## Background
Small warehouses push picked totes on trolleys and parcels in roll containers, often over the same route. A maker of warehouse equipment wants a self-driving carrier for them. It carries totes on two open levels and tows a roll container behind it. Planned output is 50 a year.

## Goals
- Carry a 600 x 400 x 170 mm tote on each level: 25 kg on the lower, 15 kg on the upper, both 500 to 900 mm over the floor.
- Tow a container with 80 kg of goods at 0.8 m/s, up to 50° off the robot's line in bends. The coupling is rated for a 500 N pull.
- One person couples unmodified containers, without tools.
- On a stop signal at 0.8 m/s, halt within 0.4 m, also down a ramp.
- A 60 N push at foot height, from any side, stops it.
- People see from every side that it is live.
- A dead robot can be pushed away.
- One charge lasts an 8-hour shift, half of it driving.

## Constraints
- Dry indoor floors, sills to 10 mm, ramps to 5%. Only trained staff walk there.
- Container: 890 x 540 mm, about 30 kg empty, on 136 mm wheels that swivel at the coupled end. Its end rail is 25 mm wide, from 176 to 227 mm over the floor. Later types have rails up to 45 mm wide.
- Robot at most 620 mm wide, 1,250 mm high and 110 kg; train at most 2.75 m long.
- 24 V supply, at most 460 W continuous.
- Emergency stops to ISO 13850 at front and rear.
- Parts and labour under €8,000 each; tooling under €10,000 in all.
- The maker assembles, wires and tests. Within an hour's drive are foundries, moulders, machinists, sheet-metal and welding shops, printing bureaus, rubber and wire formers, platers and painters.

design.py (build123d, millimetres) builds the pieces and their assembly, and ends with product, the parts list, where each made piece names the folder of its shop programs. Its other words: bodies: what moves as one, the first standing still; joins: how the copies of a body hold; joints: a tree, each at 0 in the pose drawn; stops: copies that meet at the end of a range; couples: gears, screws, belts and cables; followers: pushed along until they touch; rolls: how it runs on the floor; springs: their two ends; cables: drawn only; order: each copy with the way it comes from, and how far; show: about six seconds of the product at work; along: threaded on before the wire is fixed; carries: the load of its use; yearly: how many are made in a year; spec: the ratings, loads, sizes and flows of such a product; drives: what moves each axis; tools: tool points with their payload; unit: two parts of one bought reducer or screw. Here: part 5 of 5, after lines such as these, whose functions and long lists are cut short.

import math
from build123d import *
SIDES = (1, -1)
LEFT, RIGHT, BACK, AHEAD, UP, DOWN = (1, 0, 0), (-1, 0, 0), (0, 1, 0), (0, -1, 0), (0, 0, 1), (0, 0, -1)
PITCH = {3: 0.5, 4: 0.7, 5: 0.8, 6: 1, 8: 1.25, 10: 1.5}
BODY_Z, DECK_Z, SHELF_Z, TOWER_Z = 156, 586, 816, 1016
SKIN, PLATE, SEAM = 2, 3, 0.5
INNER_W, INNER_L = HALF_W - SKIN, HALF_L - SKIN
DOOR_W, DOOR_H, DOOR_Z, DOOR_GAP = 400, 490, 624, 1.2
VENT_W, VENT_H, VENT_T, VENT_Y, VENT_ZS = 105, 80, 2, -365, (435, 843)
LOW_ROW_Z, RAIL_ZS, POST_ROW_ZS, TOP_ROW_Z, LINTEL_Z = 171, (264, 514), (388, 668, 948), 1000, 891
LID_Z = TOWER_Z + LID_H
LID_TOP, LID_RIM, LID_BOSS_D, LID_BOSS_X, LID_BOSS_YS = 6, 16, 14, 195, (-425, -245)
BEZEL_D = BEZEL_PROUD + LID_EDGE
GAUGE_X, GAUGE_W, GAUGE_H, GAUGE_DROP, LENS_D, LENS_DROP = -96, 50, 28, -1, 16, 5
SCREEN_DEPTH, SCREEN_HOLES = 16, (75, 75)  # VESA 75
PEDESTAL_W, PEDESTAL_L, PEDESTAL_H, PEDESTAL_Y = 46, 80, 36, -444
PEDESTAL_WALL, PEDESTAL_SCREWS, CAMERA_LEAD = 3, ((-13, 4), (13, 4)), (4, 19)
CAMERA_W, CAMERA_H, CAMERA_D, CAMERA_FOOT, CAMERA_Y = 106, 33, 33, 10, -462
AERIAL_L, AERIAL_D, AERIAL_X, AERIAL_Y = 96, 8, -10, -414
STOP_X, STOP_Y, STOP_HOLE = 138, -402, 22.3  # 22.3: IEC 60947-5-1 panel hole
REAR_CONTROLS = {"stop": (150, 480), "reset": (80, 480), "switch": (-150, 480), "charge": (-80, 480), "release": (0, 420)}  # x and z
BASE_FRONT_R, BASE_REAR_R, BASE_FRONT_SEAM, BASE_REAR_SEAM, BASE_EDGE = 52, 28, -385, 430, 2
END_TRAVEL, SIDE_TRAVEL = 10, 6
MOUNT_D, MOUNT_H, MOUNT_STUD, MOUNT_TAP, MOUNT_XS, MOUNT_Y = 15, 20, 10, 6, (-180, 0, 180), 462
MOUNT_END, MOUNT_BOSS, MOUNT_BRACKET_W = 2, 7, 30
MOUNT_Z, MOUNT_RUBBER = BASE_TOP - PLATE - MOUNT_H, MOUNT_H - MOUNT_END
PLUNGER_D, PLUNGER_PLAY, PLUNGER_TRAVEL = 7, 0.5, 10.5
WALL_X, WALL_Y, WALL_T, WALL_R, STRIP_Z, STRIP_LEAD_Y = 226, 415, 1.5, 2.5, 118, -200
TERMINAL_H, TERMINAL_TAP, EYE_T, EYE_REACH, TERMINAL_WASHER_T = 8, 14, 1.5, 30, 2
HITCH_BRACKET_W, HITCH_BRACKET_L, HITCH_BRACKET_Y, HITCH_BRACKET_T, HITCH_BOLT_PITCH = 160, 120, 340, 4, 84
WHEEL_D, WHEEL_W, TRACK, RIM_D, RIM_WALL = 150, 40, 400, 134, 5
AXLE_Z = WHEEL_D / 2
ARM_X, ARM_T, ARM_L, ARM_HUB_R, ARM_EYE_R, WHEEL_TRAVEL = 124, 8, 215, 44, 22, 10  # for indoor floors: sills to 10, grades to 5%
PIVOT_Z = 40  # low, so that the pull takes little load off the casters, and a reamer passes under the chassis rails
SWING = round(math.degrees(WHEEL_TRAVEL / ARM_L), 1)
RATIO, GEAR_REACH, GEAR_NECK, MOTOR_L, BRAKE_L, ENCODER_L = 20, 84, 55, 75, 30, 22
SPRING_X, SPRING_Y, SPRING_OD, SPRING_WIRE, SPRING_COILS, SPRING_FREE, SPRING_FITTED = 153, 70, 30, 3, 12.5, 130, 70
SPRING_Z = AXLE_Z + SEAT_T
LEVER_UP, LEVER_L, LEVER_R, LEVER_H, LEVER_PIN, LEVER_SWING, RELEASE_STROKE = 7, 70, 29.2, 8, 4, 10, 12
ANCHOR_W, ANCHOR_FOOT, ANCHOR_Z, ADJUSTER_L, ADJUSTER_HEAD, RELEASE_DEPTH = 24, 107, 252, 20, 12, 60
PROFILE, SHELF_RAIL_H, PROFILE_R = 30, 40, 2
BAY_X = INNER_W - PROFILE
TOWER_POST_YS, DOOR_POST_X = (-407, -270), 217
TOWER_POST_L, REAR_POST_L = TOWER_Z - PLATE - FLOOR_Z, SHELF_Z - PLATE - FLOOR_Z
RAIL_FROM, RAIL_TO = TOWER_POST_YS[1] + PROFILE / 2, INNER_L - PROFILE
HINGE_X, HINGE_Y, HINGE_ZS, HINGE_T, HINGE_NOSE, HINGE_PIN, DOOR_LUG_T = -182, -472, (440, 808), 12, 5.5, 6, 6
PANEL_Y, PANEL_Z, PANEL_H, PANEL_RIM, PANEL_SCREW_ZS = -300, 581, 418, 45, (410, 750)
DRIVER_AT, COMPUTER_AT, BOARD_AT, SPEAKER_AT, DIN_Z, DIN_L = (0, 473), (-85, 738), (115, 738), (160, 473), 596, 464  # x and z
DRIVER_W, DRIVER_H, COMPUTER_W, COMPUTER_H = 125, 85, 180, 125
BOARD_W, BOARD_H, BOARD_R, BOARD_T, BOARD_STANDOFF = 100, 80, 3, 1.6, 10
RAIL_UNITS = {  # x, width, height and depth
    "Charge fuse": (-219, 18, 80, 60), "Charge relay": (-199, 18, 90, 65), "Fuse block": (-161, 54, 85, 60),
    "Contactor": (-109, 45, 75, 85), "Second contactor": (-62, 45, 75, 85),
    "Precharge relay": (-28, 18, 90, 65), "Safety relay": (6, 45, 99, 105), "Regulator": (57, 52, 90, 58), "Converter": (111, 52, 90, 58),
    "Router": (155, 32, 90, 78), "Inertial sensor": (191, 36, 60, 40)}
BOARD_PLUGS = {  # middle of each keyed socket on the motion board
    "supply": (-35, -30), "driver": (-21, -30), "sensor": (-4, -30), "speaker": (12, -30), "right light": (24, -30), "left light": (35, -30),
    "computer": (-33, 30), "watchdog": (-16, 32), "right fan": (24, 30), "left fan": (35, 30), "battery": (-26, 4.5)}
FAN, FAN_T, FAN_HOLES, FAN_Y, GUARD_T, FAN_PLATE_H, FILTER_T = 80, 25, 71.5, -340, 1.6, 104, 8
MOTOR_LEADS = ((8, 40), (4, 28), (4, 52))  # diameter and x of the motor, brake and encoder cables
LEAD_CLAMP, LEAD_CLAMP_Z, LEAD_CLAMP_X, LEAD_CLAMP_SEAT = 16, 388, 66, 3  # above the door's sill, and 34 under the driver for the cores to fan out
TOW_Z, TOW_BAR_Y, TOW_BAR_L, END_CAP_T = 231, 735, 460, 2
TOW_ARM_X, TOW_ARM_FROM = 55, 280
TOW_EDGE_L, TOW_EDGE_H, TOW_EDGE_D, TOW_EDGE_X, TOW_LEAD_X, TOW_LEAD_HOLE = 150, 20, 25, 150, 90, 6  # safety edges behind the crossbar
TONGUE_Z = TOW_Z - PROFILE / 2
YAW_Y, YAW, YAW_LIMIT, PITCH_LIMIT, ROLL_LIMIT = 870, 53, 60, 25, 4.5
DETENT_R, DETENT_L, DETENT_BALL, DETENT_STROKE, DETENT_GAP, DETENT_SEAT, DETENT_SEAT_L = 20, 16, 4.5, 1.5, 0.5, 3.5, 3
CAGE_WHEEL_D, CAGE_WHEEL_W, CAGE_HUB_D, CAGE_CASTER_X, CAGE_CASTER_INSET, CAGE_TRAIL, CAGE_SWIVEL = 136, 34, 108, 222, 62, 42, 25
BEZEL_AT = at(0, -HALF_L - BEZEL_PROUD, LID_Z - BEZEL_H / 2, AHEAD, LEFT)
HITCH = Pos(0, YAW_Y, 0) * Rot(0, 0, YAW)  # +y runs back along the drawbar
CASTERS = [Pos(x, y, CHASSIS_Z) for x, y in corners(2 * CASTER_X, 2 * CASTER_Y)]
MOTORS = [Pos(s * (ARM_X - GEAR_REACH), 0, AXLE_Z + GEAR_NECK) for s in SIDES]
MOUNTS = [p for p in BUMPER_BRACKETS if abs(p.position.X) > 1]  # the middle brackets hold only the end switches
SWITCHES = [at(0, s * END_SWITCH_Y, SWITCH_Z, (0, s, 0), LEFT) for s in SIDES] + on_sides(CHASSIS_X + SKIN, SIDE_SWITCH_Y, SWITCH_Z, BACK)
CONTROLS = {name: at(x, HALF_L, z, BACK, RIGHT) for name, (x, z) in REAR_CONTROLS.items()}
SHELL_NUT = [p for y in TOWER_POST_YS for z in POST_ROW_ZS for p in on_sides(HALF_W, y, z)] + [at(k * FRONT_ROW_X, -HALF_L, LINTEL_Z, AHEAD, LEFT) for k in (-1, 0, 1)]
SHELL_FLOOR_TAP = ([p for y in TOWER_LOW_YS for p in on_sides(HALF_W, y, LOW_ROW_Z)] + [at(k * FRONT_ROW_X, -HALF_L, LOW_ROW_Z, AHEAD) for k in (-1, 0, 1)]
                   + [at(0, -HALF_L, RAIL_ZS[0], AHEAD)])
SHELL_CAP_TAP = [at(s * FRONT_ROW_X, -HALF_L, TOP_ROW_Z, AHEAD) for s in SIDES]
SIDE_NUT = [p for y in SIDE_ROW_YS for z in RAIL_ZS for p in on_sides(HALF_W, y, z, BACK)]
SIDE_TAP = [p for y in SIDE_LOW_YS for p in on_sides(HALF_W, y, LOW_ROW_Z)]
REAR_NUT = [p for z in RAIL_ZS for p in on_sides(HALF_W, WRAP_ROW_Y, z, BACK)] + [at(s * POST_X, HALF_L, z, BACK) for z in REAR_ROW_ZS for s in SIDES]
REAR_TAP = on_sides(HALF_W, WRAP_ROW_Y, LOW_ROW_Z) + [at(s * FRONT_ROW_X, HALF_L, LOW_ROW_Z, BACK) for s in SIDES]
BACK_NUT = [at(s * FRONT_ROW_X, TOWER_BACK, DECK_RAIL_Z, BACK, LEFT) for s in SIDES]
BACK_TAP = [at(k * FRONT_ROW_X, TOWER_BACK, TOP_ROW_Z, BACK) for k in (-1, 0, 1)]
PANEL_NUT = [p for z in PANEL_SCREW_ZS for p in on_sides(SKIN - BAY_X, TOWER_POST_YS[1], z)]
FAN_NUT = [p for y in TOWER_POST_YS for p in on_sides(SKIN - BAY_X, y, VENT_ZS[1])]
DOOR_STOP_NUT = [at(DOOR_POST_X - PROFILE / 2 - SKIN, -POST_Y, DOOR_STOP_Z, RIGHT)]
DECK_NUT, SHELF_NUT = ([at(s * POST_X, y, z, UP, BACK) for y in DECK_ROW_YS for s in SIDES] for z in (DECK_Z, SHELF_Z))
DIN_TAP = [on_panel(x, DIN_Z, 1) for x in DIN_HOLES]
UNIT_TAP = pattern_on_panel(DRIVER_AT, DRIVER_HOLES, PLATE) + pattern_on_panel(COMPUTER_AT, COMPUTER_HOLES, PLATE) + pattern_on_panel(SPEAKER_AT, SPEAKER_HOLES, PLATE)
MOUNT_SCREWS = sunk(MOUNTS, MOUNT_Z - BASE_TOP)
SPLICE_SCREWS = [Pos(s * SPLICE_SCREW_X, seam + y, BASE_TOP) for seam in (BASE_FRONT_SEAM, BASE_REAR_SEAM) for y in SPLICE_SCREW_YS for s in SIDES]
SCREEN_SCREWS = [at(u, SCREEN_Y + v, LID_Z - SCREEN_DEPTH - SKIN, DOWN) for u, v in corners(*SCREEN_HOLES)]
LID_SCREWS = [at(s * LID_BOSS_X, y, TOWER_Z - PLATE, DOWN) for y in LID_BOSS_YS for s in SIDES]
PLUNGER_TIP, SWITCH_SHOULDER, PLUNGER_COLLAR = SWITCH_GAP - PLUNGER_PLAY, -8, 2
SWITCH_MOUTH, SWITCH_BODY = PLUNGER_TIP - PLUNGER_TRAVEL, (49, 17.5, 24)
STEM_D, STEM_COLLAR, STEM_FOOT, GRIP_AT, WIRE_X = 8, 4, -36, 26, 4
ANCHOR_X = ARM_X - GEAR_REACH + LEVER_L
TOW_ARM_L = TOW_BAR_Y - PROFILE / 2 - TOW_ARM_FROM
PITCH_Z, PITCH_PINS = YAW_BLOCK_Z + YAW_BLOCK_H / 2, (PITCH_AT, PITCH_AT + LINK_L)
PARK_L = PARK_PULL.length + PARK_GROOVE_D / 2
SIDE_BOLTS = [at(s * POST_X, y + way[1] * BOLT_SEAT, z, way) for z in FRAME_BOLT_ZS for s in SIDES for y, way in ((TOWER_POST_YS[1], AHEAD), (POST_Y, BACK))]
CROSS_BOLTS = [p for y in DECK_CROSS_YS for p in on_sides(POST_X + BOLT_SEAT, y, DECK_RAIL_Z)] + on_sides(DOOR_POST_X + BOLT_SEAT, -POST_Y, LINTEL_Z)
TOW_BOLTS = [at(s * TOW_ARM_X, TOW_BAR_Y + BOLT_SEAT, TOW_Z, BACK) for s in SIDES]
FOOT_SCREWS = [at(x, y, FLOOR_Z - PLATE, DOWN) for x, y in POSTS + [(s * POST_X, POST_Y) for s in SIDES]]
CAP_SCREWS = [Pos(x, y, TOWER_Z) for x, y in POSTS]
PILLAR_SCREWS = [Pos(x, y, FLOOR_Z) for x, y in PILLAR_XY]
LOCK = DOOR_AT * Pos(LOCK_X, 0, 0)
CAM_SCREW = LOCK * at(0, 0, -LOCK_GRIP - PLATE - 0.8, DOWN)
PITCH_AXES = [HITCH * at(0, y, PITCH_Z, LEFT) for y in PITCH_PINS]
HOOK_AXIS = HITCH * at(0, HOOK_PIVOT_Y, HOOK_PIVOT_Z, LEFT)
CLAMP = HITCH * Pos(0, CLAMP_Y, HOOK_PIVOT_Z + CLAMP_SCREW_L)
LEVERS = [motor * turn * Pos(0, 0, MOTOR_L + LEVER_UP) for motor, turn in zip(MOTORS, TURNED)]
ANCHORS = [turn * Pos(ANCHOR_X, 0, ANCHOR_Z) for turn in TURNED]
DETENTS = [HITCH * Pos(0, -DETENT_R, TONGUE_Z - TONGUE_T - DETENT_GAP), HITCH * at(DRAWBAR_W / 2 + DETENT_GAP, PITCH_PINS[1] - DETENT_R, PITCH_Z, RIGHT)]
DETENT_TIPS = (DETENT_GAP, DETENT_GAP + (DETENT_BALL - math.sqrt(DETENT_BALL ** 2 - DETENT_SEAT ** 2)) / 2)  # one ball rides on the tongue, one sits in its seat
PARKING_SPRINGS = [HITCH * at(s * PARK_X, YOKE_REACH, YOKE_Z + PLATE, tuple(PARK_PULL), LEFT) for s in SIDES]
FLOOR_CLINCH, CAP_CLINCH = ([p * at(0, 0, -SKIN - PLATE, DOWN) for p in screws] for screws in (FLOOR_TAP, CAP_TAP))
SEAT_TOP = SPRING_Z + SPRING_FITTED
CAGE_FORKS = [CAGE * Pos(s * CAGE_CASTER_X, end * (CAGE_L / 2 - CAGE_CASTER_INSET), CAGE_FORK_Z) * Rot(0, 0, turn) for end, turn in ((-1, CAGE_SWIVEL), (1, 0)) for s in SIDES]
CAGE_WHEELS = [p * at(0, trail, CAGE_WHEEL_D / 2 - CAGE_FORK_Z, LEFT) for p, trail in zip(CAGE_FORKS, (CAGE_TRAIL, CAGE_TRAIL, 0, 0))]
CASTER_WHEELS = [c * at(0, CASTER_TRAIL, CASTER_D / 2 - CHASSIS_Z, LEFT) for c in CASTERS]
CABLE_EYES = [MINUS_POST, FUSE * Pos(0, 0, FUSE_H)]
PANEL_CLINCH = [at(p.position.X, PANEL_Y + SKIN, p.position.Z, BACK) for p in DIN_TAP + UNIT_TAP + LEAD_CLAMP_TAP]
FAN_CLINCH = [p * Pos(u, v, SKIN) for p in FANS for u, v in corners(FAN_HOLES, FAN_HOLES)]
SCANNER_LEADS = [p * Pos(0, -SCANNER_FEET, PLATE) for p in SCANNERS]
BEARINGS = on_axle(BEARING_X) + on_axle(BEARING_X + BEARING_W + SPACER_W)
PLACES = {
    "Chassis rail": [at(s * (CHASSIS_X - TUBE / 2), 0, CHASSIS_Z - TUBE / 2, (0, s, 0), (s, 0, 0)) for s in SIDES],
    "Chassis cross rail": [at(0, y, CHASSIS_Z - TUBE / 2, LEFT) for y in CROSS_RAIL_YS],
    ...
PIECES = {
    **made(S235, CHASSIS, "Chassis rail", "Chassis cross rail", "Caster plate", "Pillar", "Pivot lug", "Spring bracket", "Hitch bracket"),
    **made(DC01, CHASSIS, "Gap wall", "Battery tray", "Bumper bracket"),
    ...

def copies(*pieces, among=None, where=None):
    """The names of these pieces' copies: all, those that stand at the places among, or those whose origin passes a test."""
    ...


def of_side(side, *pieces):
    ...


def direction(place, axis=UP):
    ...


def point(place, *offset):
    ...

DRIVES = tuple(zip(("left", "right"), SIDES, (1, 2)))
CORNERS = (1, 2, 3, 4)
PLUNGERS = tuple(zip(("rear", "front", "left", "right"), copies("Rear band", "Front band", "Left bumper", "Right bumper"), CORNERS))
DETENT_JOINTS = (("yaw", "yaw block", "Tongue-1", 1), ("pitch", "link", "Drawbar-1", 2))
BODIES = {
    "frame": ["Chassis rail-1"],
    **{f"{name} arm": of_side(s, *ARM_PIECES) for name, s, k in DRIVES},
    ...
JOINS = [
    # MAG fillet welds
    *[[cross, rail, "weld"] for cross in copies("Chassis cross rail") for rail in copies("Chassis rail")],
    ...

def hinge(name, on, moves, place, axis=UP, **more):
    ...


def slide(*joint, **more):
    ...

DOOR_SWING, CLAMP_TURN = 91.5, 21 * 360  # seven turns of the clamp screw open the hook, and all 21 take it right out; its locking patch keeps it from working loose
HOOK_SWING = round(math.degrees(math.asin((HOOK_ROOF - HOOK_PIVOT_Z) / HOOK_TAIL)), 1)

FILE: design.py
JOINTS = [
    *[hinge(f"{name} suspension", "frame", f"{name} arm", Pos(s * ARM_X, -ARM_L, PIVOT_Z), LEFT, range=[-SWING, SWING]) for name, s, k in DRIVES],
    *[hinge(f"{name} wheel", f"{name} arm", f"{name} wheel", Pos(s * TRACK / 2, 0, AXLE_Z), LEFT) for name, s, k in DRIVES],
    *[hinge(f"{name} rotor", f"{name} arm", f"{name} rotor", MOTORS[k - 1]) for name, s, k in DRIVES],
    *[hinge(f"{name} brake lever", f"{name} arm", f"{name} brake lever", LEVERS[k - 1], AHEAD, range=[0, LEVER_SWING]) for name, s, k in DRIVES],
    # a quarter turn locks the pulled handle
    slide("brake release", "frame", "release handle", CONTROLS["release"], range=[0, RELEASE_STROKE], holds_by=["Release handle-1", "Release barrel-1"]),
    # the shear of the four mounts, across and along
    slide("bumper across", "frame", "mount rubber", Pos(0, MOUNT_Y, MOUNT_Z + MOUNT_END), LEFT, range=[-SIDE_TRAVEL, SIDE_TRAVEL]),
    slide("bumper along", "mount rubber", "bumper", Pos(0, MOUNT_Y, MOUNT_Z + MOUNT_RUBBER), BACK, range=[-END_TRAVEL, END_TRAVEL]),
    *[slide(f"{name} plunger", "frame", f"{name} plunger", SWITCHES[k - 1], DOWN, range=[0, PLUNGER_TRAVEL]) for name, face, k in PLUNGERS],
    *[hinge(f"caster swivel {k}", "frame", f"caster fork {k}", CASTERS[k - 1]) for k in CORNERS],
    *[hinge(f"caster wheel {k}", f"caster fork {k}", f"caster wheel {k}", CASTER_WHEELS[k - 1]) for k in CORNERS],
    hinge("hitch yaw", "frame", "yaw block", Pos(0, YAW_Y, PITCH_Z), range=[-YAW_LIMIT - YAW, YAW_LIMIT - YAW], holds_by="load"),
    {**hinge("hitch float", "yaw block", "link", PITCH_AXES[0], holds_by="load"), "type": "ball",
     "range": {"turn": [-PITCH_LIMIT, PITCH_LIMIT], "tilt": [-ROLL_LIMIT, ROLL_LIMIT], "lean": [-ROLL_LIMIT, ROLL_LIMIT]}},
    hinge("hitch pitch", "link", "drawbar", PITCH_AXES[1], range=[-PITCH_LIMIT, PITCH_LIMIT], holds_by="load"),
    *[slide(f"{name} detent", body, f"{name} detent", DETENTS[k - 1], range=[round(end - DETENT_TIPS[k - 1], 2) for end in (0, DETENT_STROKE)])
      for name, body, seat, k in DETENT_JOINTS],
    {**hinge("clamp", "drawbar", "clamp screw", CLAMP, range=[0, CLAMP_TURN], holds_by=["Clamp screw-1", "Hook-1"], comes_out=True), "type": "screw", "pitch": PITCH[10]},
    hinge("hook", "drawbar", "hook", HOOK_AXIS, DOWN, range=[0, HOOK_SWING]),
    *[hinge(f"container swivel {k}", "drawbar", f"container fork {k}", CAGE_FORKS[k - 1]) for k in (1, 2)],
    *[hinge(f"container wheel {k}", f"container fork {k}" if k < 3 else "drawbar", f"container wheel {k}", CAGE_WHEELS[k - 1]) for k in CORNERS],
    hinge("door", "frame", "door", Pos(HINGE_X, HINGE_Y, DOOR_Z), DOWN, range=[0, DOOR_SWING], after={"lock": 90}),
    hinge("lock", "door", "lock", LOCK, range=[0, 90], holds_by=["Lock barrel-1", "Lock plug-1"]),  # its wafers hold it while the key is out
]

STOPS_AT = [
    *[{"joint": f"{name} suspension", "at": angle, "between": [f"Spring seat-{k}", f"{stop}-{k}"]} for name, s, k in DRIVES for angle, stop in ((SWING, "Bump stop"), (-SWING, "Droop stop"))],
    *[{"joint": "hitch yaw", "at": s * YAW_LIMIT - YAW, "between": ["Yaw block-1", "Yaw buffer-1"]} for s in SIDES],
    *[{"joint": joint, "at": s * PITCH_LIMIT, "between": ["Pitch link-1", face]} for joint, face in (("hitch float.turn", "Yaw block-1"), ("hitch pitch", "Clamp jaw-1")) for s in SIDES],
    {"joint": "hook", "at": HOOK_SWING, "between": ["Hook-1", "Drawbar-1"]},
    *[{"joint": f"bumper {way}", "at": end, "between": [ledge, wall]} for way, end, ledge, wall in (
        ("along", END_TRAVEL, "Front ledge-1", "Gap wall-1"), ("along", -END_TRAVEL, "Rear ledge-1", "Gap wall-2"),
        ("across", SIDE_TRAVEL, "Right bumper-1", "Gap wall-1"), ("across", -SIDE_TRAVEL, "Left bumper-1", "Gap wall-2"))],
    *[{"joint": "brake release", "at": end, "between": ["Release handle-1", "Release barrel-1"]} for end in (0, RELEASE_STROKE)],
    {"joint": "door", "at": 0, "between": ["Door-1", "Door buffer-1"]},
    {"joint": "door", "at": DOOR_SWING, "between": ["Door-1", "Hinge arm-1"]},
]


# ---------------------------------------------------------------- order of assembly

def put(names, way=UP, travel=60, **more):
    return {"put": list(names), "from": list(way), "travel": travel, **more}


def each(names, way=UP, travel=60):
    return [put([n], way, travel) for n in names]


def along_axes(piece, travel, among=None):
    """Each copy comes in along an axis of its own; those that point the same way share a step."""
    steps = {}
    for name in copies(piece, among=among):
        steps.setdefault(tuple(direction(PLACES[piece][int(name.rpartition("-")[2]) - 1])), []).append(name)
    return [put(names, way, travel) for way, names in steps.items()]


def group(name, steps, way=UP, travel=60, **more):
    return [{"group": name, "steps": steps}, {"put": ["@" + name], **(more or {"from": list(way), "travel": travel})}]


def nuts_in(piece, k, length, height=PROFILE):
    """Slides the slot nuts into one length of profile from its far end."""
    inverse = PLACES[piece][k - 1].inverse()

    def inside(p):
        q = (inverse * Pos(p)).position
        return abs(q.X) < PROFILE / 2 + 0.1 and abs(q.Y) < height / 2 + 0.1 and 0 < q.Z < length
    nuts = copies("Slot nut M4", "Slot nut M6", where=inside)
    return [put([f"{piece}-{k}"])] + [put(nuts, direction(PLACES[piece][k - 1]), length)] * bool(nuts)


def rails(piece, length, way, travel, height=PROFILE):
    return [step for k, place in enumerate(PLACES[piece], 1)
            for step in group(f"{piece} {k}", nuts_in(piece, k, length, height), way or (math.copysign(1, place.position.X), 0, 0), travel)]


def drive_steps(name, s, k):
    """The screws of gearbox and motor go in with thread locker."""
    out, inward, one = (s, 0, 0), (-s, 0, 0), lambda *pieces: of_side(s, *pieces)
    inner, outer = (copies("Bearing inner ring", "Bearing outer ring", among=[BEARINGS[i]]) for i in (k - 1, k + 1))
    axle = [put(one("Axle")), put(inner, out, 70), put([f"Inner spacer-{k}"], out), put(one("Outer spacer"), out), put(outer, out)]
    hub = [put(one("Wheel hub")), put(one("Tyre"), out)]
    return [
        put(one("Swing arm")), put(one("Pivot boss"), out, 90), put(one("Spring seat"), out, 20), put(one("Cable anchor"), inward, 20),
        put([f"Pivot bush-{k}"], inward, 20), put([f"Pivot bush-{k + 2}"], out, 20),
        *group(f"{name} bearings", [put(one("Bearing housing")), *group(f"{name} axle", axle, out, 70), put(one("Circlip"), out, 40)], out, 20),
        put(one("Gearbox case", "Gearbox output", "Gearbox input"), inward, 40), put(one("Housing screw"), out, 70),
        {"put": one("Motor stator", "Motor rotor", "Motor brake", "Brake lever", "Motor encoder"), "path": [[0, 0, 32], [0, -80, 0]]}, put(one("Motor screw"), UP, 20),
        put([f"Inner spacer-{k + 2}"], out, 40), put(one("Wheel key"), UP, 10), *group(f"{name} wheel", hub, out, 50),
        put(one("Wheel cap"), out, 10), put(one("Wheel lock washer"), out, 10), put(one("Wheel screw"), out, 30),
        *group(f"{name} adjuster", [put(one("Cable adjuster")), put(one("Adjuster nut"), DOWN, 20)], UP, 20)]

TO_CONTAINER, TO_ROBOT = direction(HITCH, BACK), direction(HITCH, AHEAD)
RAIL_L = RAIL_TO - RAIL_FROM
FRONT_BOLTS, REAR_BOLTS = ([p for p in SIDE_BOLTS if p.position.Y * s < 0 and p.position.Z < DECK_Z] for s in SIDES)
SHELF_BOLTS = [p for p in SIDE_BOLTS if p.position.Z > DECK_Z]

UPPER_FRAME = [
    put(["Floor tray-1"]), *along_axes("Clinch nut", 10, FLOOR_CLINCH),
    *rails("Tower post", TOWER_POST_L, UP, 40)[4:], *rails("Rear post", REAR_POST_L, UP, 40), *along_axes("Post screw", 30, FOOT_SCREWS[2:4] + FOOT_SCREWS[6:]),
    put(copies("Scanner"), DOWN, 20), *along_axes("Scanner screw", 20), *along_axes("Scanner bushing", 20),
    *rails("Side rail", RAIL_L, None, 40), *rails("Deck rail", RAIL_L, None, 40), *along_axes("Frame bolt", 50, FRONT_BOLTS + REAR_BOLTS),
    *rails("Deck cross rail", 2 * BAY_X, UP, 40),
    {"put": ["Tower back-1"], "from": list(UP), "travel": 500}, *along_axes("Panel screw", 20, BACK_NUT),
    *rails("Shelf rail", RAIL_L, None, 40, SHELF_RAIL_H), *along_axes("Frame bolt", 50, SHELF_BOLTS),
    *rails("Shelf end rail", 2 * BAY_X, UP, 50, SHELF_RAIL_H), put(copies("Corner bracket"), AHEAD, 40), *along_axes("Bracket screw", 60),
    *rails("Tower post", TOWER_POST_L, UP, 40)[:4], *rails("Door post", TOWER_POST_L, UP, 40), *rails("Lintel", 2 * DOOR_POST_X - PROFILE, AHEAD, 40),
    *along_axes("Frame bolt", 50, CROSS_BOLTS), *along_axes("Post screw", 30, FOOT_SCREWS[:2] + FOOT_SCREWS[4:6]),
    *[put([f"Cable duct-{k}"], (-s, 0, 0), 20) for name, s, k in DRIVES]]

ELECTRONICS = [
    put(["Electronics plate-1"]), put(copies("Board standoff") + copies("Clinch nut", among=PANEL_CLINCH), BACK, 20), put(["DIN rail-1"], AHEAD, 20), *along_axes("Panel screw", 20, DIN_TAP),
    put(copies(*RAIL_UNITS), AHEAD, 20), put(copies("Motor driver", "Computer", "Speaker", "Motion board"), AHEAD, 20),
    *along_axes("Panel screw", 70, UNIT_TAP), *along_axes("Board screw", 20), *each(copies("Lead clamp"), AHEAD, 20), *along_axes("Lead clamp screw", 40)]

LID = [
    put(["Lid-1"]), put(copies("Lid insert"), DOWN, 20), put(["Bezel-1"], AHEAD, 40), put(["Window-1"], AHEAD, 20),
    put(copies("Battery gauge", "Front camera"), BACK, 30), put(["Module plate-1"], BACK, 20), *along_axes("Module screw", 20),
    put(["Screen-1"], UP, 30), put(["Screen clamp-1"], DOWN, 30), *along_axes("Panel screw", 20, SCREEN_SCREWS),
    put(["Stop ring-1"], UP, 20), put(["Stop collar-1", "Stop button-1"], UP, 30), put(["Contact block-1"], DOWN, 40),
    *group("top camera", [put(["Camera pedestal-1"]), put(copies("Top camera", "Aerial", "Camera bushing"), UP, 20), put(copies("Camera screw", "Aerial nut"), DOWN, 50)], UP, 20),
    *along_axes("Pedestal screw", 40)]

HOOK = [put(["Hook-1"]), *along_axes("Pad spindle", 70), put(["Thrust pad-1"], TO_ROBOT, 10), *along_axes("Spindle nut", 20)]

YAW_BLOCK = [
    put(["Yaw block-1"]), *along_axes("Yaw bush", 20), put(copies("Ball ring", "Hitch ball"), direction(PITCH_AXES[0]), 20), put(["Detent body-1", "Detent ball-1"], DOWN, 40),
    *each(copies("Yoke spacer", "Spring yoke", "Yoke washer"), UP, 20), *along_axes("Yoke screw", 40)]

DRAWBAR = [
    put(["Drawbar-1"]), put(["Clamp jaw-1"], TO_CONTAINER, 40), *along_axes("Jaw screw", 40), put(["Jaw pad-1"], TO_CONTAINER, 30), *along_axes("Pitch bush", 20),
    *along_axes("Clamp screw", 50), put(["Pitch link-1"], TO_ROBOT, 70), *group("yaw block", YAW_BLOCK, TO_ROBOT, 40),
    *along_axes("Pitch pin", 60), *along_axes("Hitch nut", 20), put(["Detent body-2", "Detent ball-2"], direction(DETENTS[1], DOWN), 20), *along_axes("Spring anchor", 20),
    *[put([f"Parking spring-{k}"], direction(HITCH, (s, 0, 0)), 20) for name, s, k in DRIVES]]


def bumper_cap(end, s, k):
    """An end of the bumper, welded and coated, with its edge, its light guide and two seam angles."""
    def here(p):
        return p.Y * s > 0
    screws = copies("Ledge screw", among=SPLICE_SCREWS, where=lambda p: here(p) and not BASE_FRONT_SEAM < p.Y < BASE_REAR_SEAM)
    return group(f"{end.lower()} cap", [
        put([f"{end} band-1"]), put([f"{end} sole-1"], DOWN, 20), put([f"{end} ledge-1"], UP, 20), put(copies("Seam angle", where=here), (0, -s, 0), 40), put(screws, UP, 20),
        put([f"{end} safety edge-1"], DOWN, 20), put([f"End light guide-{k}"], UP, 20)], (0, s, 0), 150)


# Caps and sides go on level, so that each comes off the finished robot by a hex key in the lit gap; the skirts' screws lie behind the sides.
BUMPER = [
    *bumper_cap("Front", -1, 1), *bumper_cap("Rear", 1, 2), *along_axes("Ledge screw", 20, MOUNT_SCREWS),
    *[step for name, s, k in DRIVES for step in group(f"{name} side", [put([f"{name.title()} bumper-1"]), put(of_side(s, "Side light guide"), UP, 20)], (s, 0, 0), 60)],
    put(copies("Ledge screw", where=lambda p: BASE_FRONT_SEAM < p.Y < BASE_REAR_SEAM), UP, 20)]

ORDER = [
    # the chassis is welded, and stands upside down for its casters and drives
    put(["Chassis rail-1"]), put(copies("Chassis cross rail"), RIGHT, 20), put(["Chassis rail-2"], RIGHT, 20), put(copies("Pivot lug"), BACK, 20),
    put(["Battery tray-1"], UP, 80), put(copies("Spring bracket"), AHEAD, 20), put(copies("Caster plate"), UP, 20), put(copies("Pillar"), UP, 20),
    *group("hitch bracket", [put(["Hitch bracket-1"]), put(copies("Weld nut"), DOWN, 20)], UP, 20), *each(copies("Gap wall"), UP, 130), put(copies("Bumper bracket"), DOWN, 20),
    *[put([f"Caster top-{k}", f"Caster fork-{k}", f"Caster wheel-{k}"], DOWN, 40) for k in CORNERS], *along_axes("Caster bolt", 110), *along_axes("Caster nut", 30),
    *along_axes("Guide bolt", 160), *[put(copies(piece), DOWN, 150) for piece in ("Guide nut", "Preload nut", "Spring cap", "Bump stop", "Suspension spring")],
    *[step for name, s, k in DRIVES for step in (
        *group(f"{name} drive", drive_steps(name, s, k), DOWN, 280),
        {"put": [f"Pivot pin-{k}"], "path": [[-s * 110, 0, 0], [0, 0, -60]]}, put([f"Pivot clip-{k}"], DOWN, 40))],
    # to change a wheel, the robot is set on blocks and the droop nut taken off: the arm swings down 21 degrees, and the wheel comes off under the chassis rail
    *[put(copies(piece), DOWN, 40) for piece in ("Droop stop", "Droop washer", "Droop nut")],

    # base
    *along_axes("Rivet nut", 20), *[put([f"Skirt-{k}"], (s, 0, 0), 20) for name, s, k in DRIVES], *along_axes("Skirt screw", 20),
    *along_axes("Wire bushing", 10), *each(copies("Light strip"), UP, 60),
    *[put([f"Mount foot-{k}", f"Bumper mount-{k}", f"Mount head-{k}"], UP, 20) for k in range(1, len(MOUNTS) + 1)], *along_axes("Mount nut", 10),
    *[step for name, face, k in PLUNGERS for step in group(
        f"{name} switch", [put([f"Bumper switch-{k}", f"Switch plunger-{k}"]), put([f"Switch nut-{k}"], direction(SWITCHES[k - 1]), 20)], direction(SWITCHES[k - 1], DOWN), 20)],
    *along_axes("Switch nut", 20, SWITCHES), *BUMPER,
    put(["Battery-1"], UP, 200), *group("strap", [put(["Battery strap-1"]), put(["Strap pad-1"], DOWN, 130)], UP, 130),
    *along_axes("Strap screw", 130), *along_axes("Strap nut", 60),
    *each(["Fuse holder-1", "Terminal washer-2", "Plus bolt-1", "Main fuse-1", "Plus eye-1", "Terminal washer-3", "Fuse nut-1", "Terminal boot-1"], UP, 50),
    *each(["Minus eye-1", "Terminal washer-1", "Minus bolt-1"], UP, 20),

    # body
    *group("upper frame", UPPER_FRAME, UP, 130), *along_axes("Post screw", 30, PILLAR_SCREWS),
    *rails("Tow arm", TOW_ARM_L, BACK, 220), *along_axes("Tow arm bolt", 60),
    put(["Door stop-1"], RIGHT, 20), *along_axes("Panel screw", 80, DOOR_STOP_NUT), put(["Door buffer-1"], AHEAD, 20),
    put(copies("Hinge arm"), BACK, 40), *along_axes("Hinge screw", 20),
    *group("door", [put(["Door-1"]), put(copies("Door lug"), BACK, 20), put(copies("Lock barrel", "Lock plug"), AHEAD, 40), put(["Lock nut-1"], BACK, 40)], AHEAD, 50),
    put(["Hinge pin-1"], DOWN, 22), put(["Hinge pin-2"], UP, 22),
    put(["Lock cam-1"], BACK, 10), put(["Lock washer-1"], BACK, 10), *along_axes("Panel screw", 20, [CAM_SCREW]),
    *group("electronics", ELECTRONICS, UP, 700), *along_axes("Panel screw", 20, PANEL_NUT), put(copies("Filter mat"), UP, 230),
    *[step for name, s, k in DRIVES for step in group(
        f"{name} fan", [put([f"Fan plate-{k}"]), put(copies("Clinch nut", among=FAN_CLINCH[4 * k - 4:4 * k]), (s, 0, 0), 10),
                        *each(of_side(s, "Fan", "Fan guard"), (-s, 0, 0), 20), put(of_side(s, "Fan screw"), (-s, 0, 0), 40)], path=[[-s * 35, 0, 0], [0, 0, 230]])],
    *along_axes("Panel screw", 20, FAN_NUT),
    *group("cap", [put(["Tower cap-1"]), *along_axes("Clinch nut", 10, CAP_CLINCH)], UP, 40), *along_axes("Post screw", 30, CAP_SCREWS), *along_axes("Panel screw", 20, BACK_TAP),
    *group("lid", LID, UP, 70),
    *[{"put": copies("Panel screw", among=[p]), "path": [[0, 0, -70], [-p.position.X, 0, 0], [0, -300, 0]]} for p in LID_SCREWS],
    put(["Deck-1"], LEFT, 560), *along_axes("Deck screw", 20, DECK_NUT), put(["Shelf-1"], UP, 20), *along_axes("Deck screw", 20, SHELF_NUT),
    *group("shell", [put(["Tower shell-1"]), *along_axes("Vent grille", 20)], AHEAD, 300),
    *along_axes("Panel screw", 20, SHELL_NUT + SHELL_FLOOR_TAP + SHELL_CAP_TAP),
    *[put([f"Side panel-{k}"], (s, 0, 0), 20) for name, s, k in DRIVES], *along_axes("Panel screw", 20, SIDE_NUT + SIDE_TAP),
    *group("rear panel", [put(["Rear panel-1"]), put(["Stop ring-2"], BACK, 20),
                          put(["Stop collar-2", "Stop button-2"], BACK, 20), put(copies("Reset button", "Main switch knob", "Charge socket"), BACK, 20),
                          put(copies("Release barrel", "Release handle"), BACK, 70),
                          put(["Contact block-2", "Contact block-3", *copies("Main switch", "Charge terminals", "Release nut")], AHEAD, 70)], BACK, 320),
    *along_axes("Panel screw", 20, REAR_NUT + REAR_TAP),

    # hitch and container
    put(["Tow crossbar-1"], BACK, 20), *along_axes("Frame bolt", 50, TOW_BOLTS), *along_axes("End cap", 20),
    *along_axes("Lead sleeve", 30), *along_axes("Tow safety edge", 20),
    put(["Tongue-1"], DOWN, 20), *along_axes("Tongue bolt", 20),
    *group("stop post", [put(["Stop post-1"]), put(["Yaw buffer-1"], UP, 40)], DOWN, 40), put(["Stop post-2"], DOWN, 40),
    *group("drawbar", DRAWBAR, TO_CONTAINER, 80), put(["Clevis plate-1"], DOWN, 20), *along_axes("Clevis screw", 60), *along_axes("Yaw pin", 60), *along_axes("Yaw nut", 20),
    put(copies("Container", "Container swivel fork", "Container fixed fork", "Container wheel", "Container tyre"), TO_CONTAINER, 120),
    # in use the hook stays on its pin and hangs open: the container is rolled under the lip, and seven turns of the clamp screw close it
    *group("hook", HOOK, DOWN, 60), *along_axes("Hook pin", 30),
    *each(copies("Parcel"), UP, 20),
]

# ---------------------------------------------------------------- harness

def cable(d, finish, start, *moves, loop=None):
    """From start, each move runs straight to a new x, y or z; loop is a moving body, and the place and way that a free loop reaches it."""
    path = [Vector(*start)]
    for move in moves:
        path.append(Vector(*[move.get(axis, was) for axis, was in zip("xyz", path[-1])]))
    ways = [(b - a).normalized() for a, b in zip(path, path[1:])]
    marks = [(path[0], ways[0])]
    for corner, a, b in zip(path[1:], ways, ways[1:]):
        setback = 3.3 * d * math.tan(math.radians(a.get_angle(b)) / 2)
        marks += [(corner - a * setback, a), (corner + b * setback, b)]
    through = [["frame", [round(v, 2) for v in p], [round(v, 3) for v in way]] for p, way in marks + [(path[-1], ways[-1])]]
    return {"d": d, "finish": finish, "through": through + ([list(loop)] if loop else [])}


def to_x(x):
    return {"x": x}


def to_y(y):
    return {"y": y}


def to_z(z):
    return {"z": z}


def top_of(unit, x, out):
    return RAIL_UNITS[unit][0] + x, PANEL_Y - out, DIN_Z + RAIL_UNITS[unit][2] / 2


def foot_of(unit, x, out):
    return RAIL_UNITS[unit][0] + x, PANEL_Y - out, DIN_Z - RAIL_UNITS[unit][2] / 2


def onto(end):
    """The last moves to a terminal on a top or bottom face: across, then up or down."""
    return {"x": end[0], "y": end[1]}, to_z(end[2])


def board_plug(name):
    u, v = BOARD_PLUGS[name]
    return BOARD_AT[0] + u, PANEL_Y + SKIN - BOARD_STANDOFF - BOARD_T - 7, BOARD_AT[1] + v


def behind(control, depth, x=0, z=0):
    return REAR_CONTROLS[control][0] + x, INNER_L - depth, REAR_CONTROLS[control][1] + z


def in_duct(side, lane, level=0):
    """Across to a duct's rear end, down into it, and forward until it is under the electronics plate."""
    return to_x(side * (BAY_X - 5.5 - 7 * lane)), to_z(RAIL_ZS[0] - 7.5 + 7 * level), to_y(-225 - 12 * level)


RED, BLUE, GREY, DARK, ORANGE = "red rubber", "blue rubber", "grey rubber", "black rubber", "orange rubber"
DRIVER_TOP, DRIVER_FOOT = (DRIVER_AT[1] + s * DRIVER_H / 2 for s in SIDES)
COMPUTER_TOP, COMPUTER_FOOT = (COMPUTER_AT[1] + s * COMPUTER_H / 2 for s in SIDES)
MINUS, PLUS = (point(eye, EYE_REACH, 0, 4) for eye in CABLE_EYES)
FRONT_SCANNER, REAR_SCANNER = (point(lead, 0, 0, -PLATE - 5) for lead in SCANNER_LEADS)
REAR_SWITCH, FRONT_SWITCH, *SIDE_SWITCHES = (point(switch, 0, 0, SWITCH_SHOULDER - SWITCH_BODY[2]) for switch in SWITCHES)
COMPUTER_RIGHT, COMPUTER_LEFT = (COMPUTER_AT[0] - s * COMPUTER_W / 2 for s in SIDES)
SCREEN_FOOT, RELAY_FOOT = LID_Z - SCREEN_DEPTH, foot_of("Safety relay", 0, 0)[2]


def drive_cables(name, s, k):
    """Phases with Hall sensors, brake and encoder: each hangs in a loop between the driver and its swing arm."""
    plugs = ((ORANGE, 290, -38, MOTOR_L - 15), (DARK, 302, -33, MOTOR_L + BRAKE_L - 8), (GREY, 314, -29, MOTOR_L + BRAKE_L + ENCODER_L - 8))
    return [cable(d, finish, (s * x, PANEL_Y - LEAD_CLAMP, DRIVER_FOOT), to_z(level), to_y(-240), loop=(f"{name} arm", point(MOTORS[k - 1], 0, y, z), list(BACK)))
            for (d, x), (finish, level, y, z) in zip(MOTOR_LEADS, plugs)]


def release_cables(name, s, k):
    """The sheath from the release barrel to the adjuster on a swing arm, and the wire in it from the handle to the brake's lever."""
    anchor, arm, release = ANCHORS[k - 1], f"{name} arm", CONTROLS["release"]
    sheath = cable(5, DARK, point(release, -s * WIRE_X, 0, -RELEASE_DEPTH), to_y(390), to_x(s * ANCHOR_X), to_y(130),
                   loop=(arm, point(anchor, 0, 0, ADJUSTER_L / 2 + ADJUSTER_HEAD), list(DOWN)))
    wire = [["release handle", point(release, -s * WIRE_X, 0, STEM_FOOT), list(AHEAD)], *sheath["through"],
            [f"{name} brake lever", point(LEVERS[k - 1], LEVER_L, 0, LEVER_H / 2), list(DOWN)]]
    return [sheath, {"d": 1.5, "finish": "steel", "through": wire}]


def tow_edge_cable(s, level, x):
    """Through the crossbar, forward in a tow arm's outer slot, and by the signal duct to the safety relay."""
    return cable(3, BLUE, (s * TOW_LEAD_X, TOW_BAR_Y + PROFILE / 2, TOW_Z), to_y(TOW_BAR_Y - PROFILE), to_x(s * (TOW_ARM_X + 11)), to_y(440), to_x(s * 100), to_z(290 + 10 * level),
                 to_y(332 - 12 * level), *in_duct(1, 2, level)[:2], to_y(-203), to_x(160 - 10 * level), to_y(PANEL_Y - 36), to_x(x), to_z(RELAY_FOOT))


# Supply rails; the battery has 7 cells, and runs from 29.4 V down to 21
#   battery, 50 A   battery, terminal fuse, main switch, fuse block; 6 mm2 red and black.
#   battery, 40 A   fuse block, both contactors in series, motor driver; 6 mm2. Each motor takes 10 A rated and 18 A peak.
#                   The precharge relay fills the driver through 10 ohm (3 A) before it lets the second contactor close.
#   battery, 15 A   charging socket, charge relay, 20 A charge fuse, and back to the main switch's battery terminal; 2 x 2.5 mm2 and the pilot, then 6 mm2.
#                   Its minus goes to the fuse block's minus bar, which is not switched. So the pack charges with the main switch off, and the robot stays dead.
#                   The socket is dead until the charger's pilot closes the relay.
#   battery, 7.5 A  fuse block to regulator (1.9 A), converter (2.2 A) and gauge; two-core 1 mm2.
#                   To the motion board's battery input (0.3 mA) two-core 0.5 mm2, the most that its JST XA plug takes.
#   24 V, 2.5 A     regulator to safety relay (0.4 A with the coils), motion board (0.9 A) and the driver's logic and encoders (0.2 A); two-core 1 mm2.
#   12 V, 5 A       converter to computer (2.5 A), screen (0.5 A) and router (0.4 A); two-core 1 mm2.
#   5 V, 1.5 A      the computer's USB ports to both scanners and both cameras.
#   5 V and 3.3 V, 0.5 A   the motion board's regulators to its controller, the inertial sensor and the speaker.
#   The battery holds 1,000 Wh; a shift that drives half of the time takes about 105 W, which gives 8 hours.
# Who drives what
#   left and right motor     motor driver, channels 1 and 2; orange cable, 3 x 2.5 mm2 and the Hall lines
#   left and right brake     the driver's brake outputs, 24 V 0.4 A; black cable. They close when the contactors open.
#                            Two more cores lead from each release contact: the driver will not start while a brake is released by hand.
#   left and right encoder   the driver's encoder inputs; grey cable
#   lid and rear stop, reset, four bumper switches, both tow safety edges, the charge relay's closed contact   the safety relay's inputs; blue cables
#   both contactors          the safety relay's delayed outputs, with their mirror contacts in its reset loop; blue cables
#   both scanners            the computer's USB ports; grey cables
#   both fans (they blow filtered air in at the upper vents), both light strips, speaker   switched outputs of the motion board; black cables
#   inertial sensor (serial), motor driver (CAN), computer (USB)   the motion board's ports; grey cables
# How it stops. It tows at 0.8 m/s, and at 0.4 in bends. In doorways it creeps at 0.08 m/s, which takes 4.8 of the 8.5 that the bumper has left when it trips.
#   No scanner's field is ever muted. With a container it only drives forward; without one, the rear field lies under the hitch and reaches 300 past the hook.
#   It does not back onto a container: it stands with its brakes closed while that is rolled onto the parked coupling and clamped, and until reset is pressed.
#   Something in a scanner's field: within 0.05 s the driver ramps down as hard as in a quick stop (0.36 m on the straight), stays powered, and goes on when the field is clear.
#   Stop button, bumper or tow safety edge: the safety relay sets the driver's quick stop at once, and opens the contactors 1.2 s later; the brakes close at rest.
#   The quick stop takes 0.8 s from the speed that is set: 1 m/s2 and 0.32 m on the straight, 0.5 m/s2 and 0.16 m in a bend, where the container pushes from the side.
#   The tyres grip 318 N in braking and 388 N in pulling: 240 kg need 309 N for that stop down 5%, and 369 N to start over a 10 mm sill.
#   The relay trips likewise if the computer drops its output, or the motion board its pulses. The board pulses only while fresh scans arrive
#   and the wheels keep to the speed that these allow, so a computer that hangs stops the robot within 0.1 s.
CABLES = [
    cable(6, RED, PLUS, to_y(300), {"x": -160, "y": 340, "z": 470}, to_y(behind("switch", 52)[1])),
    cable(6, RED, behind("switch", 52, -10, 14), to_y(300), *in_duct(-1, 0), to_x(-178), to_y(PANEL_Y - 16), to_z(foot_of("Fuse block", 0, 0)[2])),
    cable(6, DARK, MINUS, to_x(60), to_z(330), to_x(-120), to_y(60), *in_duct(-1, 1, 1), to_x(-166), to_y(PANEL_Y - 34), to_z(foot_of("Fuse block", 0, 0)[2])),
    cable(6, DARK, behind("charge", 30), to_y(280), *in_duct(-1, 0, 2)[:2], to_y(-215), to_z(335), *onto(foot_of("Charge relay", 0, 25))),
    cable(4, DARK, top_of("Charge relay", 4, 12), to_z(658), *onto(top_of("Fuse block", -20, 38))),
    cable(4, RED, top_of("Charge relay", -4, 42), to_z(658), *onto(top_of("Charge fuse", 0, 14))),
    cable(6, RED, behind("switch", 52, -18, -16), to_y(315), *in_duct(-1, 2)[:2], to_y(-212), to_x(-175), to_z(352), *onto(foot_of("Charge fuse", 0, 25))),
    cable(6, RED, foot_of("Fuse block", 10, 37), to_z(530), *onto(foot_of("Contactor", 0, 37))),
    cable(6, RED, top_of("Contactor", 0, 37), to_z(657), *onto(top_of("Second contactor", 0, 37))),
    cable(6, RED, foot_of("Second contactor", 6, 16), to_z(DRIVER_TOP)),
    cable(6, DARK, foot_of("Fuse block", 20, 16), to_z(495), to_x(-DRIVER_W / 2)),
    cable(3, RED, top_of("Precharge relay", 0, 29), to_z(655), *onto(top_of("Second contactor", 13, 29))),
    cable(3, RED, foot_of("Precharge relay", 0, 26), to_z(538), *onto(foot_of("Second contactor", 13, 26))),
    *[lead for drive in DRIVES for lead in drive_cables(*drive)],
    *[lead for drive in DRIVES for lead in release_cables(*drive)],

    cable(4, DARK, top_of("Fuse block", 20, 12), to_z(660), *onto(top_of("Regulator", -15, 12))),
    cable(4, DARK, top_of("Fuse block", 8, 20), to_z(668), *onto(top_of("Converter", -18, 20))),
    cable(3, DARK, point(BEZEL_AT, GAUGE_X, -GAUGE_DROP - 6, -BEZEL_D), to_y(-443), to_z(930), {"x": -203, "y": -325}, to_z(669), *onto(top_of("Fuse block", -6, 28))),
    cable(3, DARK, top_of("Fuse block", 14, 42), to_z(664), to_y(PANEL_Y - 100), to_x(board_plug("battery")[0]), to_z(board_plug("battery")[2]), to_y(board_plug("battery")[1])),
    cable(4, DARK, top_of("Regulator", -4, 28), to_z(661), *onto(top_of("Safety relay", 12, 28))),
    cable(4, DARK, top_of("Regulator", 23, 38), to_z(board_plug("supply")[2]), to_y(board_plug("supply")[1])),
    cable(4, DARK, foot_of("Regulator", -10, 16), to_z(DRIVER_TOP)),
    cable(4, DARK, top_of("Converter", -8, 30), to_z(690), to_x(COMPUTER_LEFT)),
    cable(4, DARK, foot_of("Converter", 10, 28), to_z(532), *onto(foot_of("Router", 0, 28))),
    cable(4, DARK, top_of("Converter", 14, 22), to_z(680), to_x(35), to_z(SCREEN_FOOT)),

    cable(3, BLUE, top_of("Safety relay", -16, 55), to_z(660), *onto(top_of("Contactor", 10, 55))),
    cable(3, BLUE, top_of("Safety relay", -8, 45), to_z(660), *onto(top_of("Precharge relay", 0, 45))),
    cable(3, BLUE, foot_of("Precharge relay", 0, 38), to_z(538), *onto(foot_of("Second contactor", 0, 38))),
    cable(3, BLUE, foot_of("Charge relay", 0, 45), to_z(522), *onto(foot_of("Safety relay", -18, 45))),
    cable(3, BLUE, foot_of("Safety relay", 10, 16), to_z(DRIVER_TOP)),
    cable(3, BLUE, top_of("Safety relay", -10, 32), to_z(COMPUTER_FOOT)),
    cable(3, BLUE, board_plug("watchdog"), to_y(PANEL_Y - 60), to_z(668), *onto(top_of("Safety relay", 16, 60))),
    cable(4, BLUE, (STOP_X, STOP_Y, LID_Z - LID_TOP - 44), to_z(690), *onto(top_of("Safety relay", 8, 70))),
    cable(4, BLUE, behind("stop", 44), to_y(310), *in_duct(1, 0), to_x(190), to_y(PANEL_Y - 50), to_x(12), to_z(RELAY_FOOT)),
    cable(4, BLUE, behind("reset", 44), to_y(290), *in_duct(1, 1, 1), to_x(180), to_y(PANEL_Y - 60), to_x(20), to_z(RELAY_FOOT)),
    cable(4, BLUE, FRONT_SWITCH, to_y(PANEL_Y - 70), to_z(RELAY_FOOT)),
    cable(4, BLUE, REAR_SWITCH, to_y(HITCH_BRACKET_Y), to_z(310), to_y(270), *in_duct(1, 2, 2), to_x(170), to_y(PANEL_Y - 42), to_x(-2), to_z(RELAY_FOOT)),
    *[cable(4, BLUE, switch, to_x(s * 214), to_z(195), to_y(PANEL_Y - 70), to_x(s * 10), to_z(RELAY_FOOT)) for s, switch in zip(SIDES, SIDE_SWITCHES)],
    *[tow_edge_cable(s, level, x) for s, level, x in ((-1, 0, 8), (1, 1, 25))],

    cable(4, GREY, board_plug("driver"), to_y(PANEL_Y - 70), to_z(495), to_y(PANEL_Y - 16), to_x(DRIVER_W / 2)),
    cable(4, GREY, board_plug("computer"), to_y(PANEL_Y - 43), to_x(COMPUTER_LEFT)),
    cable(3, GREY, board_plug("sensor"), to_y(PANEL_Y - 36), to_z(672), *onto(top_of("Inertial sensor", 0, 20))),
    cable(3, DARK, board_plug("speaker"), to_y(PANEL_Y - 70), to_z(520), {"x": SPEAKER_AT[0], "y": PANEL_Y - 12}, to_z(SPEAKER_AT[1] + 27)),
    cable(3, DARK, board_plug("right light"), to_y(PANEL_Y - 88), to_z(215), to_x(-205), to_y(STRIP_LEAD_Y), to_z(STRIP_Z), to_x(-WALL_X)),
    cable(3, DARK, board_plug("left light"), to_y(PANEL_Y - 88), to_z(225), to_x(205), to_y(-STRIP_LEAD_Y), to_z(STRIP_Z), to_x(WALL_X)),
    *[cable(3, DARK, board_plug(f"{name} fan"), to_y(PANEL_Y - 62 - 6 * k), to_x(s * (BAY_X - 14)), to_z(VENT_ZS[1] - FAN / 2)) for name, s, k in DRIVES],

    cable(4, GREY, FRONT_SCANNER, to_z(200), {"x": 190, "y": -430}, to_x(-120), to_z(660), to_y(PANEL_Y - 44), to_z(COMPUTER_FOOT)),
    cable(4, GREY, REAR_SCANNER, to_z(310), to_y(325), to_x(-185), to_y(250), *in_duct(-1, 2, 2), to_z(310), to_y(PANEL_Y - 80), to_z(700), to_y(PANEL_Y - 46), to_x(COMPUTER_RIGHT)),
    cable(4, GREY, point(BEZEL_AT, 0, -LENS_DROP - 6, -BEZEL_D), to_y(-441), to_z(840), {"x": -70, "y": PANEL_Y - 35}, to_z(COMPUTER_TOP)),
    cable(3, DARK, (CAMERA_LEAD[0], CAMERA_Y + CAMERA_D - 22, LID_Z + PEDESTAL_H + 22), to_y(PEDESTAL_Y + CAMERA_LEAD[1]), to_z(860), {"x": -55, "y": PANEL_Y - 35}, to_z(COMPUTER_TOP)),
    cable(5, GREY, (-40, PANEL_Y - 22, COMPUTER_TOP), to_z(SCREEN_FOOT)),
    cable(4, GREY, top_of("Router", 0, 46), to_z(686), to_x(COMPUTER_LEFT)),
    cable(3, DARK, top_of("Router", 10, 54), to_z(880), {"x": AERIAL_X, "y": AERIAL_Y}, to_z(LID_Z + PEDESTAL_H - 10)),
]


def towing(distance, yaw, sill, seconds):
    """The robot has pulled its container so far, at this angle to its own line; sill is 1 as the drive wheels cross a door sill."""
    turned_by = round(math.degrees(distance / (CAGE_WHEEL_D / 2)))
    return {"seconds": seconds, "move": {
        "roll": distance, "hitch yaw": yaw - YAW, "hitch float.turn": 2 * sill, "hitch pitch": -2 * sill,
        **{f"{name} suspension": 2 * sill for name, s, k in DRIVES},
        **{f"container swivel {k}": -yaw - CAGE_SWIVEL for k in (1, 2)}, **{f"container wheel {k}": turned_by for k in CORNERS}}}


MOTOR_TORQUE, MOTOR_RPM, GEAR_EFFICIENCY = 0.64, 3000, 0.9

product = {
    "name": "Hills",
    "yearly": 50,
    "pieces": PIECES,
    "bodies": BODIES,
    "joins": JOINS,
    "joints": JOINTS,
    "stops": STOPS_AT,
    "couples": [{"follows": f"{name} rotor", "drive": f"{name} wheel", "ratio": s * RATIO, "between": [f"Gearbox input-{k}", f"Gearbox output-{k}"], "unit": True} for name, s, k in DRIVES]
    + [{"follows": f"{name} brake lever", "drive": "brake release", "ratio": LEVER_SWING / RELEASE_STROKE, "cable": True} for name, s, k in DRIVES],
    "followers": [{"joint": "hook", "between": ["Hook-1", "Clamp screw-1"], "toward": 1},
                  *[{"joint": f"{name} plunger", "between": [f"Switch plunger-{k}", face], "toward": -1} for name, face, k in PLUNGERS],
                  *[{"joint": f"{name} detent", "between": [f"Detent ball-{k}", seat], "toward": 1} for name, body, seat, k in DETENT_JOINTS]],
    "springs": [{"copy": f"Suspension spring-{k}", "from": [f"{name} arm", [s * SPRING_X, SPRING_Y, SPRING_Z]], "to": ["frame", [s * SPRING_X, SPRING_Y, SEAT_TOP]]} for name, s, k in DRIVES]
    + [{"copy": f"Parking spring-{k}", "from": ["yaw block", point(p)], "to": ["link", point(p, 0, 0, PARK_L)]} for k, p in enumerate(PARKING_SPRINGS, 1)],
    "drives": [{"joint": f"{name} wheel", "by": [f"Motor stator-{k}", f"Motor rotor-{k}"], "rated": round(MOTOR_TORQUE * RATIO * GEAR_EFFICIENCY, 1), "peak": 20,
                "speed": MOTOR_RPM * 6 / RATIO, "brake": True} for name, s, k in DRIVES],
    "rolls": {"along": list(AHEAD), "wheels": [[f"{name} wheel", f"Tyre-{k}"] for name, s, k in DRIVES] + [[f"caster wheel {k}", f"Caster wheel-{k}"] for k in CORNERS]},
    "tools": [{"on": "Deck-1", "at": [0, 120, DECK_Z], "payload_kg": 25}, {"on": "Shelf-1", "at": [0, 140, SHELF_Z], "payload_kg": 15}],
    "carries": [{"on": ["Deck-1"], "newtons": 250}, {"on": ["Shelf-1"], "newtons": 150}],
    "cables": CABLES,
    "order": ORDER,
    "show": [towing(900, 20, 0, 2), towing(1700, 4, 0, 1.2), towing(1900, 2, 1, 0.3), towing(2100, 1, 0, 0.3), towing(2900, -30, 0, 1.3), towing(3600, 0, 0, 1.3)],
    "spec": {"grams": 80000, "volts": 24, "watts": 460, "run_hours": 8,
             "loads": [{"on": "Tongue-1", "newtons": 500, "way": list(BACK), "at": [0, YAW_Y, TONGUE_Z]}]},
}
